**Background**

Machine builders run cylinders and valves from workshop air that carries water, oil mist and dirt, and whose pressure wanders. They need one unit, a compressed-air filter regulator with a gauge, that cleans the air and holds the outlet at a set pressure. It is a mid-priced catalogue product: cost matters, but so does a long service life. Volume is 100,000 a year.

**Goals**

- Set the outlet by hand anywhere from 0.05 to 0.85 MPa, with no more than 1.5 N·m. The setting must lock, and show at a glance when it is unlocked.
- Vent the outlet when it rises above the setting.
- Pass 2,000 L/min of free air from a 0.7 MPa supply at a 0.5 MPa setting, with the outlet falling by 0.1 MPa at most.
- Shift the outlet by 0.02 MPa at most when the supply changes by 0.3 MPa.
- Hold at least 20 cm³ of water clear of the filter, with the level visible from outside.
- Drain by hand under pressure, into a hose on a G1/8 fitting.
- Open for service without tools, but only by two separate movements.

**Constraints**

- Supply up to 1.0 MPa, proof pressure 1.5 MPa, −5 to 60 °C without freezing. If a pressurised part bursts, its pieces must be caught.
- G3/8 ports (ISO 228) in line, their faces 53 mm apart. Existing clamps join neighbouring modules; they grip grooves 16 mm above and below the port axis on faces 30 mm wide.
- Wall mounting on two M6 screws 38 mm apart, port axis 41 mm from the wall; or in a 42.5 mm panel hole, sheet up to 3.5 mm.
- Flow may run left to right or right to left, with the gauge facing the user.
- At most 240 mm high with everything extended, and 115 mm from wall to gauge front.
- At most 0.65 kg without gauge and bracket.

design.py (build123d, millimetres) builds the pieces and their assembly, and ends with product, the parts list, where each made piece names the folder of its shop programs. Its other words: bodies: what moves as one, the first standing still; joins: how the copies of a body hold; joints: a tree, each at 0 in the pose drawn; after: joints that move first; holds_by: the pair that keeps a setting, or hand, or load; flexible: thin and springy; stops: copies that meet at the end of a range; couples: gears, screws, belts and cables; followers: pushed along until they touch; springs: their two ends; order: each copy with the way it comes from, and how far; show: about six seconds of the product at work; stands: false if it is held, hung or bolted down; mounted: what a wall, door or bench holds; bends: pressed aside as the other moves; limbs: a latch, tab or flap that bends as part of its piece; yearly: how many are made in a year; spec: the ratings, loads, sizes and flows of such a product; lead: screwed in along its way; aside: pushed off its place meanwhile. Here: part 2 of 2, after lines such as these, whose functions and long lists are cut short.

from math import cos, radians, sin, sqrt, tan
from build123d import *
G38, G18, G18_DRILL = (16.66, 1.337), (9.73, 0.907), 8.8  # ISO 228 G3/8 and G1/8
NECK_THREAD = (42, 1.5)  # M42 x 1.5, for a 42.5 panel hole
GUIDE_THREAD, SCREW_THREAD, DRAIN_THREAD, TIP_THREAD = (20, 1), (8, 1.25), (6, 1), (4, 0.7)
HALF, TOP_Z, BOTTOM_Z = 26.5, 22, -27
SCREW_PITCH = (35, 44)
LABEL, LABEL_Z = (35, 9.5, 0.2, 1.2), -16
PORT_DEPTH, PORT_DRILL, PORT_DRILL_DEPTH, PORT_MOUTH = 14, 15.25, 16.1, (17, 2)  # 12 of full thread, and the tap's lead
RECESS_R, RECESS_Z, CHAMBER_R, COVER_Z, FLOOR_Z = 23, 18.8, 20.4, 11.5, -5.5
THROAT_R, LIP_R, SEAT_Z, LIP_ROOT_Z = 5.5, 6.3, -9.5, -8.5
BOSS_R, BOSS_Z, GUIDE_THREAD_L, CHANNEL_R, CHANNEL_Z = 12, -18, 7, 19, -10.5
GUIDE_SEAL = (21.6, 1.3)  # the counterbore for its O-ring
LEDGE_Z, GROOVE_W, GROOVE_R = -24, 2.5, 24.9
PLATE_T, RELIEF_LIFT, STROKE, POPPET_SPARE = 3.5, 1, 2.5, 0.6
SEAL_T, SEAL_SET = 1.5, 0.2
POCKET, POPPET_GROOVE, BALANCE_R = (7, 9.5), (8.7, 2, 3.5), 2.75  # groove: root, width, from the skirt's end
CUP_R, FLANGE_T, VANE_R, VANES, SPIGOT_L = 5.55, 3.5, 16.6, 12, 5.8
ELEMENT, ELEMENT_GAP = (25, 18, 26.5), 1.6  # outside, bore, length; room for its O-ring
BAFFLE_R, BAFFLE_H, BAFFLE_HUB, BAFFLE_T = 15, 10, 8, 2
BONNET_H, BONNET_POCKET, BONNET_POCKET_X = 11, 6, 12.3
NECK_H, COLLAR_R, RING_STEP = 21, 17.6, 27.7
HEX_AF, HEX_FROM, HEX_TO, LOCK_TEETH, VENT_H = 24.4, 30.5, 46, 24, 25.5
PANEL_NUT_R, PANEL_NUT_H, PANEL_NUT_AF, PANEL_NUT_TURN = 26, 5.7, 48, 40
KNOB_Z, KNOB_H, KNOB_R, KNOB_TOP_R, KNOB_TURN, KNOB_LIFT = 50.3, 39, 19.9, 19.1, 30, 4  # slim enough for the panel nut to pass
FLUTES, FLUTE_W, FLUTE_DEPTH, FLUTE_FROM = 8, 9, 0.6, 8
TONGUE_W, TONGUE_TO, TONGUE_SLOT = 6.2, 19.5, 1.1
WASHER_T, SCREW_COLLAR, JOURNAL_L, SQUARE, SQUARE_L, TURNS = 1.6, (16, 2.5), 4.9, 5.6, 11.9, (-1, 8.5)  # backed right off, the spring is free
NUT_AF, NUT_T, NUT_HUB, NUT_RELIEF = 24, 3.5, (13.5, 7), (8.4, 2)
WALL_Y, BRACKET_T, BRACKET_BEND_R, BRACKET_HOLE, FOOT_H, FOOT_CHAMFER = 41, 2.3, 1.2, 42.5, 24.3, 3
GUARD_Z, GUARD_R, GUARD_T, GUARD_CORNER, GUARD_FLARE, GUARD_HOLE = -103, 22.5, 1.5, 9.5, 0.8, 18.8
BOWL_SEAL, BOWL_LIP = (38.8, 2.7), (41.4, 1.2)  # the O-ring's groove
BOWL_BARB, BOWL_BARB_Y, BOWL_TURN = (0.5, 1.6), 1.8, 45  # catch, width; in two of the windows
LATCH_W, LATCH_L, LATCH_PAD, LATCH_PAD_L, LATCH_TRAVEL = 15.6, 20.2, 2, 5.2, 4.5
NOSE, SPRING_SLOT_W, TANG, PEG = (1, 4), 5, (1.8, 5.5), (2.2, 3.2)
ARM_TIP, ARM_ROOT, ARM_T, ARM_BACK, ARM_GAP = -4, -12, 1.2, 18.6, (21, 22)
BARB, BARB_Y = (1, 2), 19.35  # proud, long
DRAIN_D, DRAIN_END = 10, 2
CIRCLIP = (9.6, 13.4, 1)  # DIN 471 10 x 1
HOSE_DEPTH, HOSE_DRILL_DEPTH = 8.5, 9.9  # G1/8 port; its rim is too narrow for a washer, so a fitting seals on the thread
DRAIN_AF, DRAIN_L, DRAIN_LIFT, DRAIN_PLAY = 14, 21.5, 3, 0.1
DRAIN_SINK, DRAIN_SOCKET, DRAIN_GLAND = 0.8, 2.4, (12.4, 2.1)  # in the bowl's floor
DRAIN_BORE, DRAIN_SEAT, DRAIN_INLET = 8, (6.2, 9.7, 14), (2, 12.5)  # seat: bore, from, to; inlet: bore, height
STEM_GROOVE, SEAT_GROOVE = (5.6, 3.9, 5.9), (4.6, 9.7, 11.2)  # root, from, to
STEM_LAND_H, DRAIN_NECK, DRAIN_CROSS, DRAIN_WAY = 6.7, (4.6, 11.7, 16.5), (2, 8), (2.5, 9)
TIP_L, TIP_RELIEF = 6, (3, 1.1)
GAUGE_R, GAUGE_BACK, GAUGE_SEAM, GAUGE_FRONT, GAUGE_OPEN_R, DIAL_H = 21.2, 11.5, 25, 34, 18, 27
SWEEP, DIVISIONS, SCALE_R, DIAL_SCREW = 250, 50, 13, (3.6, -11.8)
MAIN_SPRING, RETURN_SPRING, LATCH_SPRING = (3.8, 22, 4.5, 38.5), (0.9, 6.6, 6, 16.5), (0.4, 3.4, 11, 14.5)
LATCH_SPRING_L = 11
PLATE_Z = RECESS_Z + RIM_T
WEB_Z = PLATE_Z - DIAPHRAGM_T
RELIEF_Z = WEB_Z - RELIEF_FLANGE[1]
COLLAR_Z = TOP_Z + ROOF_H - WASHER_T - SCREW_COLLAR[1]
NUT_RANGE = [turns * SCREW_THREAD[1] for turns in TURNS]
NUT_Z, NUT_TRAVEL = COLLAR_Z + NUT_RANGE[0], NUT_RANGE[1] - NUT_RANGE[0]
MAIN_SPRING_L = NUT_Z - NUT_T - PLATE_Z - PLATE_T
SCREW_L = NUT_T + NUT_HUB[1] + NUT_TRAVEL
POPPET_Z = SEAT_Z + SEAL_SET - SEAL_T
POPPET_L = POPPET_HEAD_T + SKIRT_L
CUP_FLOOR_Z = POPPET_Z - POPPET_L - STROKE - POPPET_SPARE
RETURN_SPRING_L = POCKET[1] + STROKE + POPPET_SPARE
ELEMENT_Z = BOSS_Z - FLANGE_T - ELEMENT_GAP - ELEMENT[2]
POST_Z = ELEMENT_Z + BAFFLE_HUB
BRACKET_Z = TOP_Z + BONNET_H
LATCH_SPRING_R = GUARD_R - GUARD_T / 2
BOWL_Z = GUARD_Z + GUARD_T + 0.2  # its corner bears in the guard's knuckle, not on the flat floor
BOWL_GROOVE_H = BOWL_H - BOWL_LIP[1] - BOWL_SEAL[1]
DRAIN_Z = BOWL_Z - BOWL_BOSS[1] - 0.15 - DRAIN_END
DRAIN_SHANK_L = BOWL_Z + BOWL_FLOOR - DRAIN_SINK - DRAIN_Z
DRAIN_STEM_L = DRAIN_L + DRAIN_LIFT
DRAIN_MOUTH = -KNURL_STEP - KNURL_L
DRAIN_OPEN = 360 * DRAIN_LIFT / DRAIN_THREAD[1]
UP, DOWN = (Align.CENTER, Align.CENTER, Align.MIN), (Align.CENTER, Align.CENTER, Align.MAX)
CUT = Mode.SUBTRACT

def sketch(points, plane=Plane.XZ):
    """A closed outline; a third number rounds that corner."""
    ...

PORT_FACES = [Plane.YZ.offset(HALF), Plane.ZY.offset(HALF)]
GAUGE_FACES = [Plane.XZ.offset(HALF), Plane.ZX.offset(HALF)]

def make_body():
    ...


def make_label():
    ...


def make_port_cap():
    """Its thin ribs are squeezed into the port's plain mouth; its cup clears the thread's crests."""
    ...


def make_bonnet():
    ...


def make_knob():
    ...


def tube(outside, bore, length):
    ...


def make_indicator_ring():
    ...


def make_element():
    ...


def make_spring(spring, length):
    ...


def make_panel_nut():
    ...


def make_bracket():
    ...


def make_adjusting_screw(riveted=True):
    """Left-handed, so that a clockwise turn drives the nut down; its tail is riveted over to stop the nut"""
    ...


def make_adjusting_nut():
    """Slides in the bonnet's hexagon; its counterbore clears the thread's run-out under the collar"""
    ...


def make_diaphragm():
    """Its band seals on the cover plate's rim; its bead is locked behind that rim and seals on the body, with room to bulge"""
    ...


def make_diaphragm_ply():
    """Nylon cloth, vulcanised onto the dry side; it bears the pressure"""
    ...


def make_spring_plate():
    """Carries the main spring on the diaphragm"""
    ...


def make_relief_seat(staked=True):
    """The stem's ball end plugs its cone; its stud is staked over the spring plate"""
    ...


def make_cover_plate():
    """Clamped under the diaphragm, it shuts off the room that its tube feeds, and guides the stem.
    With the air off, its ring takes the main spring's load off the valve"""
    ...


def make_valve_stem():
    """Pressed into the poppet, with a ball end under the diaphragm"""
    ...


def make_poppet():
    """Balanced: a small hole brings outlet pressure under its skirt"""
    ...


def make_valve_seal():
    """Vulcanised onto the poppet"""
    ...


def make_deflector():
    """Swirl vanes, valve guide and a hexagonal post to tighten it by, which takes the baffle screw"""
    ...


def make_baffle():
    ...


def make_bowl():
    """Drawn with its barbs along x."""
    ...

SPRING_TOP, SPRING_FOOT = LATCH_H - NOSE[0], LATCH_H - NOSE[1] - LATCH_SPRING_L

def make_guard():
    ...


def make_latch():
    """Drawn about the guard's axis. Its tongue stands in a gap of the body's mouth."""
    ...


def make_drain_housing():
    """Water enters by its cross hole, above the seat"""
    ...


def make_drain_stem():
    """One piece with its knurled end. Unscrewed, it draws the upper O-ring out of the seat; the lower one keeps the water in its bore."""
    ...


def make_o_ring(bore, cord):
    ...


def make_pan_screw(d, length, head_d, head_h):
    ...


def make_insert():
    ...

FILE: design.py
def make_lock_nut():
    """ISO 10511 M4."""
    with BuildPart() as nut:
        with BuildSketch():
            RegularPolygon(3.5, 6, major_radius=False)
        extrude(amount=3.2)
        Cylinder(3.3, 5, align=UP)
        Hole(TIP_THREAD[0] / 2)
    return nut.part


def make_clip(groove, outside, thickness, gap):
    with BuildPart() as clip:
        add(tube(outside, groove, thickness))
        Box(gap, outside, thickness, align=(Align.CENTER, Align.MIN, Align.MIN), mode=CUT)
    return clip.part


def make_plug():
    with BuildPart() as plug:
        Cylinder(G18[0] / 2, 8, align=DOWN)
        with BuildSketch():
            RegularPolygon(2.5, 6, major_radius=False)
        extrude(amount=-4, mode=CUT)
    return plug.part


def make_gauge_socket():
    with BuildPart() as socket:
        with Locations((0, 0, -7.5)):  # G1/8
            Cylinder(G18[0] / 2, 10, align=UP)
            Cylinder(1.5, 10, align=UP, mode=CUT)
        with Locations((0, 0, GAUGE_BACK)):
            Box(12, 12, GAUGE_BACK - 2.5, align=DOWN)
    return socket.part


def make_gauge_case():
    r = GAUGE_R
    with BuildPart() as case:
        revolve(sketch([(0, GAUGE_BACK), (r - 0.4, GAUGE_BACK, 1.5), (r - 0.4, GAUGE_SEAM), (r, GAUGE_SEAM), (r, GAUGE_FRONT, 1), (GAUGE_OPEN_R, GAUGE_FRONT),
                        (GAUGE_OPEN_R, GAUGE_FRONT - 0.6), (r - 1, GAUGE_FRONT - 0.6), (r - 1, GAUGE_BACK + 0.6, 0.9), (6, GAUGE_BACK + 0.6),
                        (6, DIAL_H - 0.5), (0, DIAL_H - 0.5)]), Axis.Z)
    return case.part


def make_gauge_window():
    with BuildPart() as window:
        Cylinder(GAUGE_R - 1, 1, align=DOWN)
    return window.part


def make_gauge_dial():
    with BuildPart() as dial:
        revolve(sketch([(2.5, 0), (GAUGE_R - 1.6, 0), (GAUGE_R - 1.6, GAUGE_FRONT - DIAL_H - 1.8), (GAUGE_R - 1, GAUGE_FRONT - DIAL_H - 1.8), (GAUGE_R - 1, -0.5), (2.5, -0.5)]), Axis.Z)
        with BuildSketch():
            with PolarLocations(SCALE_R, DIVISIONS + 1, 90 - SWEEP / 2, SWEEP, endpoint=True):
                Rectangle(2.8, 0.2)
            with PolarLocations(SCALE_R, 6, 90 - SWEEP / 2, SWEEP, endpoint=True):
                Rectangle(4.6, 0.4)
        extrude(amount=-0.2, mode=CUT)
        with PolarLocations(SCALE_R - 1, 1, 90 + SWEEP / 2 + 4.5):  # the pointer's rest
            Cylinder(0.5, 3.5, align=UP)
    return dial.part


def make_gauge_pointer():
    with BuildPart() as pointer:
        with BuildSketch(Plane.XY.offset(2.8)):
            Polygon((-7.5, -1.3), (14.5, -0.3), (14.5, 0.3), (-7.5, 1.3), align=None)
            Circle(2.4)
        extrude(amount=0.4)
        with Locations((0, 0, -0.5)):
            Cylinder(0.8, 4, align=UP)
    return pointer.part


def make_dial_screw():
    with BuildPart() as screw:
        revolve(sketch([(0, 0), (1.8, 0), (1.8, 1.2, 0.8), (0, 1.2)]), Axis.Z)
        with Locations((0, 0, 1.2)), PolarLocations(0, 2, 0, 180):
            Box(2, 0.5, 0.7, align=DOWN, mode=CUT)
    return screw.part


LYING = Pos(0, 0, WALL_Y) * Rot(-90, 0, 0)


def on_axis(z, turn=0):
    return LYING * Pos(0, 0, z) * Rot(0, 0, turn)


def at(z, x=0, y=0):
    return [x, z, WALL_Y - y]


if __name__ == "__main__":
    front, rear = (LYING * face.location for face in GAUGE_FACES)
    dial = front * Pos(0, 0, DIAL_H)
    bonnet_screw, port_cap, dial_screw = make_pan_screw(4, 16, 8, 3.1), make_port_cap(), make_dial_screw()
    assembly = Compound(children=[
        LYING * make_body(),  # Body-1
        front * Pos(0, LABEL_Z) * make_label(),  # Label-1
        *[LYING * face.location * port_cap for face in PORT_FACES],  # Port cap
        rear * make_plug(),  # Gauge port plug-1
        on_axis(COVER_Z) * make_cover_plate(),  # Cover plate-1
        on_axis(WEB_Z) * make_diaphragm(),  # Diaphragm-1
        on_axis(WEB_Z) * make_diaphragm_ply(),  # Diaphragm ply-1
        on_axis(RELIEF_Z) * make_relief_seat(),  # Relief seat-1
        on_axis(PLATE_Z) * make_spring_plate(),  # Spring plate-1
        on_axis(PLATE_Z + PLATE_T) * make_spring(MAIN_SPRING, MAIN_SPRING_L),  # Main spring-1
        on_axis(NUT_Z, 30) * make_adjusting_nut(),  # Adjusting nut-1
        on_axis(COLLAR_Z, KNOB_TURN - 90) * make_adjusting_screw(),  # Adjusting screw-1
        on_axis(COLLAR_Z + SCREW_COLLAR[1]) * tube(16, 8.4, WASHER_T),  # Thrust washer-1
        on_axis(TOP_Z) * make_bonnet(),  # Bonnet-1
        *[on_axis(TOP_Z + BONNET_POCKET) * place * bonnet_screw for place in GridLocations(*SCREW_PITCH, 2, 2)],  # Bonnet screw
        on_axis(BRACKET_Z) * make_bracket(),  # Bracket-1
        on_axis(BRACKET_Z + BRACKET_T, PANEL_NUT_TURN - 45) * make_panel_nut(),  # Panel nut-1
        on_axis(TOP_Z + RING_STEP) * make_indicator_ring(),  # Indicator ring-1
        on_axis(KNOB_Z, KNOB_TURN - 90) * make_knob(),  # Knob-1
        on_axis(POPPET_Z + SEAL_T) * make_valve_stem(),  # Valve stem-1
        on_axis(POPPET_Z) * make_poppet(),  # Poppet-1
        on_axis(POPPET_Z) * make_valve_seal(),  # Valve seal-1
        on_axis(POPPET_Z - POPPET_L + POPPET_GROOVE[2]) * make_o_ring(8.5, 1.5),  # Poppet O-ring-1
        on_axis(CUP_FLOOR_Z) * make_spring(RETURN_SPRING, RETURN_SPRING_L),  # Return spring-1
        on_axis(BOSS_Z) * make_deflector(),  # Deflector-1
        on_axis(BOSS_Z + GUIDE_SEAL[1] / 2) * make_o_ring(20, 1),  # Guide O-ring-1
        on_axis(POST_Z) * Rot(180, 0, 0) * make_insert(),  # Post insert-1
        on_axis(BOSS_Z - FLANGE_T - ELEMENT_GAP / 2) * make_o_ring(18, 2),  # Element O-ring-1
        on_axis(ELEMENT_Z) * make_element(),  # Filter element-1
        on_axis(ELEMENT_Z) * make_baffle(),  # Baffle-1
        on_axis(POST_Z - BAFFLE_T) * Rot(180, 0, 0) * make_pan_screw(4, 8, 8, 3.1),  # Baffle screw-1
        on_axis(BOWL_Z, BOWL_TURN) * make_bowl(),  # Bowl-1
        on_axis(BOWL_Z + BOWL_GROOVE_H + BOWL_SEAL[1] / 2) * make_o_ring(38, 2),  # Bowl O-ring-1
        on_axis(GUARD_Z) * make_guard(),  # Guard-1
        on_axis(BOTTOM_Z) * make_latch(),  # Latch-1
        on_axis(GUARD_Z + SPRING_FOOT) * Pos(0, -LATCH_SPRING_R) * make_spring(LATCH_SPRING, LATCH_SPRING_L),  # Latch spring-1
        on_axis(DRAIN_Z) * make_drain_housing(),  # Drain housing-1
        on_axis(DRAIN_Z + DRAIN_SHANK_L - DRAIN_GLAND[1] + 0.8) * make_o_ring(10, 1.5),  # Housing O-ring-1
        on_axis(DRAIN_Z + DRAIN_END - CIRCLIP[2]) * make_clip(*CIRCLIP, 2),  # Drain circlip-1
        on_axis(DRAIN_Z) * make_drain_stem(),  # Drain stem-1
        on_axis(DRAIN_Z + sum(SEAT_GROOVE[1:]) / 2) * make_o_ring(4.5, 1),  # Drain O-ring-1
        on_axis(DRAIN_Z + sum(STEM_GROOVE[1:]) / 2) * make_o_ring(5.5, 1.5),  # Stem O-ring-1
        on_axis(DRAIN_Z + DRAIN_STEM_L) * make_lock_nut(),  # Drain stop nut-1
        front * make_gauge_socket(),  # Gauge socket-1
        front * make_gauge_case(),  # Gauge case-1
        front * Pos(0, 0, GAUGE_FRONT - 0.6) * make_gauge_window(),  # Gauge window-1
        dial * make_gauge_dial(),  # Gauge dial-1
        dial * Rot(0, 0, 90 + SWEEP / 2) * make_gauge_pointer(),  # Gauge pointer-1
        *[dial * Pos(side * DIAL_SCREW[0], DIAL_SCREW[1]) * dial_screw for side in (1, -1)],  # Dial screw
    ])


def made(name, material, finish, **more):
    return {name: {"folder": name.lower().replace(" ", "_"), "material": material, "finish": finish, **more}}


def thread(size, male, start, end):
    return {"male": male, "d": size[0], "pitch": size[1], "from": start, "to": end}


def step(copy, way, travel, **more):
    return {"put": copy if isinstance(copy, list) else [copy], "from": way, "travel": travel, **more}


GAUGE = "pressure gauge 40 mm, 0 to 1 MPa, G1/8 rear entry"
ABOVE, BELOW, FRONT, REAR = [0, 1, 0], [0, -1, 0], [0, 0, 1], [0, 0, -1]
POM, NYLON, BRASS, PAINT = "acetal (POM)", "PA6-GF30", "brass C360", "#c4c4b4 paint"

product = {
    "name": "Compressed-air filter regulator",
    "yearly": 100000,
    "pieces": {
        **made("Body", "aluminium A380", PAINT, threads=[
            *[thread(G38, False, [s * (HALF - PORT_MOUTH[1]), 0, 0], [s * (HALF - PORT_DEPTH), 0, 0]) for s in (1, -1)],
            thread(GUIDE_THREAD, False, [0, 0, BOSS_Z + GUIDE_SEAL[1]], [0, 0, BOSS_Z + GUIDE_THREAD_L])]),
        **made("Label", "PET", "#b4bac2 plastic"),
        **made("Port cap", "LDPE", "#d8232f plastic", flexible=True),
        **made("Cover plate", "PBT-GF30", "white plastic"),
        **made("Diaphragm", "rubber NBR", "black rubber"),
        **made("Diaphragm ply", "fabric", "black fabric"),
        **made("Relief seat", POM, "white plastic", set=True),
        **made("Spring plate", NYLON, "black plastic"),
        **made("Main spring", "spring steel", "blackened steel"),
        **made("Adjusting nut", "cold-heading steel C10C", "zinc steel", threads=[thread(SCREW_THREAD, False, [0, 0, -NUT_RELIEF[1]], [0, 0, -NUT_T - NUT_HUB[1]])]),
        **made("Adjusting screw", "cold-heading steel C10C", "zinc steel", set=True, threads=[thread(SCREW_THREAD, True, [0, 0, -SCREW_THREAD[1]], [0, 0, -SCREW_L])]),
        **made("Bonnet", NYLON, "black plastic", threads=[thread(NECK_THREAD, True, [0, 0, BONNET_H], [0, 0, NECK_H])]),
        **made("Bracket", "steel DC01", "nickel"),
        **made("Panel nut", NYLON, "black plastic", threads=[thread(NECK_THREAD, False, [0, 0, 0], [0, 0, PANEL_NUT_H])]),
        **made("Indicator ring", POM, "#e04a18 plastic"),
        **made("Knob", POM, "black plastic"),
        **made("Valve stem", BRASS, "brass"),
        **made("Poppet", "aluminium 6061-T6", "aluminium"),
        **made("Valve seal", "rubber NBR", "black rubber"),
        **made("Return spring", "stainless steel 304", "stainless steel"),
        **made("Deflector", POM, "black plastic", threads=[thread(GUIDE_THREAD, True, [0, 0, GUIDE_SEAL[1]], [0, 0, SPIGOT_L])]),
        **made("Filter element", "sintered bronze", "bronze"),
        **made("Baffle", POM, "black plastic"),
        **made("Bowl", "PC", "clear"),
        **made("Guard", "steel DC01", PAINT),
        **made("Latch", POM, "black plastic"),
        **made("Latch spring", "stainless steel 304", "stainless steel"),
        **made("Drain housing", BRASS, "brass", threads=[thread(DRAIN_THREAD, False, [0, 0, DRAIN_SEAT[2]], [0, 0, DRAIN_L])]),
        **made("Drain stem", BRASS, "brass", threads=[
            thread(DRAIN_THREAD, True, [0, 0, DRAIN_NECK[2]], [0, 0, DRAIN_STEM_L]), thread(G18, False, [0, 0, DRAIN_MOUTH], [0, 0, DRAIN_MOUTH + HOSE_DEPTH]),
            thread(TIP_THREAD, True, [0, 0, DRAIN_STEM_L + TIP_RELIEF[1]], [0, 0, DRAIN_STEM_L + TIP_L])]),
        "Bonnet screw": {"bought": "ISO7045 M4x16"},
        "Baffle screw": {"bought": "ISO7045 M4x8", "material": "stainless steel 304"},
        "Post insert": {"bought": "INSERT M4x6"},
        "Drain stop nut": {"bought": "ISO10511 M4", "material": "stainless steel 304"},
        "Thrust washer": {"bought": "NYLON M8"},
        "Drain circlip": {"bought": "circlip DIN 471 10 x 1", "material": "stainless steel 420", "finish": "stainless steel", "grams": 0.4, "flexible": True},
        "Poppet O-ring": {"bought": "ORING 8.5x1.5", "material": "rubber NBR"},
        "Guide O-ring": {"bought": "ORING 20x1", "material": "rubber NBR"},
        "Element O-ring": {"bought": "ORING 18x2", "material": "rubber NBR"},
        "Bowl O-ring": {"bought": "ORING 38x2", "material": "rubber NBR"},
        "Housing O-ring": {"bought": "ORING 10x1.5", "material": "rubber NBR"},
        "Drain O-ring": {"bought": "ORING 4.5x1", "material": "rubber NBR"},
        "Stem O-ring": {"bought": "ORING 5.5x1.5", "material": "rubber NBR"},
        "Gauge port plug": {"bought": "socket plug DIN 906 1/8, with sealant", "material": "steel", "finish": "zinc steel", "grams": 4, "threads": [thread(G18, True, [0, 0, 0], [0, 0, -8])]},
        "Gauge socket": {"bought": GAUGE, "material": "brass", "finish": "brass", "grams": 18, "threads": [thread(G18, True, [0, 0, 2.5], [0, 0, -7.5])]},
        "Gauge case": {"bought": GAUGE, "material": "steel", "finish": "black paint", "grams": 32},
        "Gauge window": {"bought": GAUGE, "material": "acrylic", "finish": "clear", "grams": 1.5},
        "Gauge dial": {"bought": GAUGE, "material": "aluminium", "finish": "white paint", "grams": 2},
        "Gauge pointer": {"bought": GAUGE, "material": "aluminium", "finish": "black paint", "grams": 0.1},
        "Dial screw": {"bought": GAUGE, "material": "steel", "finish": "nickel", "grams": 0.1},
    },
    "bodies": {
        "frame": ["Body-1"],
        "screw": ["Adjusting screw-1"],
        "knob": ["Knob-1"],
        "nut": ["Adjusting nut-1"],
        "valve": ["Valve stem-1", "Poppet-1", "Valve seal-1", "Poppet O-ring-1"],
        "diaphragm": ["Relief seat-1", "Spring plate-1"],
        "bowl": ["Guard-1", "Bowl-1", "Bowl O-ring-1", "Drain housing-1", "Housing O-ring-1", "Drain circlip-1", "Latch spring-1"],
        "latch": ["Latch-1"],
        "drain": ["Drain stem-1", "Drain O-ring-1", "Stem O-ring-1", "Drain stop nut-1"],
        "pointer": ["Gauge pointer-1"],
    },
    "joins": [
        ["Label-1", "Body-1", "glue"], ["Port cap-1", "Body-1", "press"], ["Port cap-2", "Body-1", "press"],
        ["Relief seat-1", "Spring plate-1", "stake"], ["Indicator ring-1", "Bonnet-1", "snap"],
        ["Valve stem-1", "Poppet-1", "press"], ["Valve seal-1", "Poppet-1", "overmould"], ["Diaphragm-1", "Diaphragm ply-1", "overmould"],
        ["Post insert-1", "Deflector-1", "press"], ["Bowl-1", "Guard-1", "snap"], ["Drain circlip-1", "Drain housing-1", "snap"],
    ],
    "joints": [
        {"name": "adjust", "type": "hinge", "on": "frame", "moves": "screw", "at": at(COLLAR_Z), "axis": BELOW, "range": [360 * turns for turns in TURNS], "after": {"unlock": KNOB_LIFT}, "holds_by": ["Knob-1", "Bonnet-1"]},
        {"name": "unlock", "type": "slide", "on": "screw", "moves": "knob", "at": at(KNOB_Z), "axis": ABOVE, "range": [0, KNOB_LIFT], "holds_by": ["Knob-1", "Bonnet-1"]},
        {"name": "nut", "type": "slide", "on": "frame", "moves": "nut", "at": at(COLLAR_Z), "axis": BELOW, "range": NUT_RANGE},
        {"name": "valve", "type": "slide", "on": "frame", "moves": "valve", "at": at(SEAT_Z), "axis": BELOW, "range": [0, STROKE], "after": {"unlock": KNOB_LIFT, "adjust": 1080}, "holds_by": "load"},
        {"name": "relief", "type": "slide", "on": "valve", "moves": "diaphragm", "at": at(PLATE_Z), "axis": ABOVE, "range": [0, RELIEF_LIFT], "holds_by": "load"},
        # The groove runs all round, but at 45 degrees either way the lugs meet the gaps and the bowl comes off
        {"name": "bayonet", "type": "hinge", "on": "frame", "moves": "bowl", "at": at(LEDGE_Z), "axis": ABOVE, "after": {"latch": LATCH_TRAVEL}, "holds_by": ["Latch-1", "Body-1"]},
        {"name": "latch", "type": "slide", "on": "bowl", "moves": "latch", "at": at(BOTTOM_Z, y=-GUARD_R), "axis": BELOW, "range": [0, LATCH_TRAVEL]},
        {"name": "drain", "type": "screw", "on": "bowl", "moves": "drain", "at": at(DRAIN_Z), "axis": BELOW, "pitch": DRAIN_THREAD[1], "range": [0, DRAIN_OPEN]},
        {"name": "pointer", "type": "hinge", "on": "frame", "moves": "pointer", "at": at(0, y=-HALF - DIAL_H), "axis": REAR, "range": [0, SWEEP], "holds_by": "load"},
    ],
    "stops": [
        {"joint": "unlock", "at": 0, "between": ["Knob-1", "Bonnet-1"]},
        {"joint": "unlock", "at": KNOB_LIFT, "between": ["tongue 1", "Bonnet-1"]},
        {"joint": "nut", "at": NUT_RANGE[0], "between": ["Adjusting nut-1", "Adjusting screw-1"]},
        {"joint": "nut", "at": NUT_RANGE[1], "between": ["Adjusting nut-1", "Adjusting screw-1"]},
        {"joint": "valve", "at": 0, "between": ["Valve seal-1", "Body-1"]},
        {"joint": "valve", "at": STROKE, "between": ["Relief seat-1", "Cover plate-1"]},
        {"joint": "relief", "at": 0, "between": ["Relief seat-1", "Valve stem-1"]},
        {"joint": "relief", "at": RELIEF_LIFT, "between": ["Spring plate-1", "Bonnet-1"]},
        {"joint": "latch", "at": 0, "between": ["Latch-1", "Guard-1"]},
        {"joint": "latch", "at": LATCH_TRAVEL, "between": ["Latch-1", "Guard-1"]},
        {"joint": "drain", "at": 0, "between": ["Drain stem-1", "Drain housing-1"]},
        {"joint": "drain", "at": DRAIN_OPEN, "between": ["Drain stop nut-1", "Drain housing-1"]},
    ],
    "couples": [{"follows": "nut", "drive": "adjust", "ratio": SCREW_THREAD[1] / 360, "left": True, "between": ["Adjusting nut-1", "Adjusting screw-1"]}],
    "limbs": [  # their ranges are what they bend to snap on (the arms before the bowl is in); in use a tongue bends 2.2 degrees and an arm not at all
        *[{"name": f"tongue {n}", "of": "Knob-1", "box": [[18 * s - 3, -TONGUE_W / 2 - 0.5, FLUTE_FROM + 0.5], [18 * s + 3, TONGUE_W / 2 + 0.5, TONGUE_TO]],
           "at": at(KNOB_Z + TONGUE_TO, 18 * s * sin(radians(KNOB_TURN)), -18 * s * cos(radians(KNOB_TURN))),
           "axis": [-s * cos(radians(KNOB_TURN)), 0, s * sin(radians(KNOB_TURN))], "range": [0, 4.5]} for n, s in ((1, 1), (2, -1))],
        *[{"name": f"latch arm {n}", "of": "Latch-1", "box": [[LATCH_W / 2 * s - 2, -ARM_GAP[0] - 0.3, ARM_ROOT], [LATCH_W / 2 * s + 2, 1 - ARM_BACK, ARM_TIP + 0.5]],
           "at": at(BOTTOM_Z + ARM_ROOT, s * (LATCH_W - ARM_T) / 2, -BARB_Y), "axis": [0, 0, s], "range": [0, 7.8]} for n, s in ((1, 1), (2, -1))],
    ],
    "followers": [{"joint": f"tongue {n}", "between": [f"tongue {n}", "Bonnet-1"], "toward": -1} for n in (1, 2)],
    "bends": [[layer, clamp] for layer in ("Diaphragm-1", "Diaphragm ply-1") for clamp in ("Spring plate-1", "Relief seat-1")],  # its middle is clamped between these two
    "springs": [
        {"copy": "Main spring-1", "from": ["diaphragm", at(PLATE_Z + PLATE_T)], "to": ["nut", at(NUT_Z - NUT_T)]},
        {"copy": "Return spring-1", "from": ["frame", at(CUP_FLOOR_Z)], "to": ["valve", at(CUP_FLOOR_Z + RETURN_SPRING_L)]},
        {"copy": "Latch spring-1", "from": ["bowl", at(GUARD_Z + SPRING_FOOT, y=-LATCH_SPRING_R)], "to": ["latch", at(BOTTOM_Z - NOSE[1], y=-LATCH_SPRING_R)]},
    ],
    "order": [
        {"put": ["Bowl-1"]}, step("Bowl O-ring-1", ABOVE, 8),
        {"group": "housing", "steps": [{"put": ["Drain housing-1"]}, step("Housing O-ring-1", BELOW, 10)]},
        {"group": "stem", "steps": [{"put": ["Drain stem-1"]}, step("Stem O-ring-1", ABOVE, 30), step("Drain O-ring-1", ABOVE, 25)]},
        step("@housing", ABOVE, 100), step("Drain circlip-1", BELOW, 10), step("@stem", BELOW, 35), step("Drain stop nut-1", ABOVE, 75),
        {"group": "guard", "steps": [{"put": ["Guard-1"]}, {"put": ["Latch spring-1"], "path": [[0, TANG[1] + 0.2, 0], [0, 0, 6]]},
                                     {"put": ["Latch-1"], "path": [[0, -1, 0], [0, 0, 10]]}]},
        step("@guard", BELOW, 100),
        {"group": "regulator", "steps": [
            {"put": ["Body-1"]},
            {"group": "valve", "steps": [{"put": ["Poppet-1"]}, step("Valve seal-1", ABOVE, 5), step("Valve stem-1", ABOVE, 8), step("Poppet O-ring-1", BELOW, 8)]},
            {"group": "guide", "steps": [{"put": ["Deflector-1"]}, step("Post insert-1", BELOW, 8), step("Guide O-ring-1", ABOVE, 8)]},
            step("@valve", BELOW, 50), step("Return spring-1", BELOW, 20), step("@guide", BELOW, 25),
            step("Element O-ring-1", BELOW, 25), step("Filter element-1", BELOW, 30), step("Baffle-1", BELOW, 15), step("Baffle screw-1", BELOW, 30),
            step("Cover plate-1", ABOVE, 20),
            {"group": "diaphragm", "steps": [{"put": ["Diaphragm ply-1"]}, step("Diaphragm-1", BELOW, 5), step("Spring plate-1", ABOVE, 8), step("Relief seat-1", BELOW, 12)]},
            {"group": "screw", "steps": [{"put": ["Adjusting screw-1"]}, step("Adjusting nut-1", BELOW, 25), step("Thrust washer-1", ABOVE, 18)]},
            {"group": "head", "steps": [{"put": ["Bonnet-1"]}, step("@screw", BELOW, 70), step("Main spring-1", BELOW, 45)]},  # loaded mouth up
            step("@diaphragm", ABOVE, 10), step("@head", ABOVE, 15), step([f"Bonnet screw-{n}" for n in (1, 2, 3, 4)], ABOVE, 70),
            step("Bracket-1", ABOVE, 60), step("Panel nut-1", ABOVE, 55), step("Indicator ring-1", ABOVE, 40), step("Knob-1", ABOVE, 40)]},
        # With the latch held down, the regulator is pushed home on the bowl, and turned 45 degrees as the lugs settle on the ledges
        {"put": ["@regulator"], "path": [[0, -0.25, 0], [0, 55, 0]], "lead": 2, "at": at(LEDGE_Z), "aside": {"Latch-1": [0, -LATCH_TRAVEL, 0]}},
        step("Label-1", FRONT, 5), step("Gauge port plug-1", REAR, 12),
        step(["Gauge socket-1", "Gauge case-1", "Gauge window-1", "Gauge dial-1", "Gauge pointer-1", "Dial screw-1", "Dial screw-2"], FRONT, 15),
        step("Port cap-1", [1, 0, 0], 12), step("Port cap-2", [-1, 0, 0], 12),
    ],
    "show": [
        {"move": {"latch": LATCH_TRAVEL}, "seconds": 0.3},
        {"move": {"bayonet": 45}, "seconds": 0.5},
        {"move": {"bayonet": 0}, "seconds": 0.5},
        {"move": {"latch": 0}, "seconds": 0.3},
        {"move": {"unlock": KNOB_LIFT}, "seconds": 0.6},
        {"move": {"adjust": 1440, "valve": 1.3, "pointer": 80}, "seconds": 2.4},
        {"move": {"valve": 0, "pointer": 110, "unlock": 0}, "seconds": 0.6},
        {"move": {"drain": DRAIN_OPEN}, "seconds": 0.8},
        {"move": {"drain": 0}, "seconds": 0.6},
    ],
    "stands": False,
    "mounted": ["Bracket-1"],
    "spec": {
        "size": [54.8, 208, 101.5], "grams": 560, "celsius": [-5, 60],  # the mass is nominal, without gauge and bracket
        "mates": [["Body-1", "G3/8 port", at(0, HALF), [1, 0, 0]], ["Body-1", "G3/8 port", at(0, -HALF), [-1, 0, 0]],
                  ["Body-1", "G1/8 port", at(0, y=-HALF), FRONT], ["Body-1", "G1/8 port", at(0, y=HALF), REAR],
                  ["Drain stem-1", "G1/8 port", at(DRAIN_Z + DRAIN_MOUTH), BELOW]],
        "work": [{"drive": "adjust", "by": "hand", "out": "nut", "travel": NUT_TRAVEL, "newtons": 740}],
        "loads": [{"in": "Bowl-1", "bar": 10}, {"in": "Body-1", "bar": 10}],
        "flows": [
            {"of": "air", "bar": 10, "in": at(0, -17), "out": at(-38, 14.5), "bore": 6},
            {"of": "air", "bar": 10, "in": at(-35, 7.5), "out": at(0, 17), "open": {"valve": STROKE}, "shut": {"valve": 0}, "bore": 6},
            {"of": "water", "bar": 10, "in": at(-70), "out": at(DRAIN_Z + DRAIN_MOUTH + DRAIN_LIFT), "open": {"drain": DRAIN_OPEN}, "shut": {"drain": 0}, "bore": 1.5},
            {"of": "air", "bar": 8.5, "in": at(0, 17), "out": at(TOP_Z + VENT_H, y=COLLAR_R - 1), "open": {"relief": RELIEF_LIFT}, "shut": {"relief": 0}, "bore": 1},
        ],
    },
}
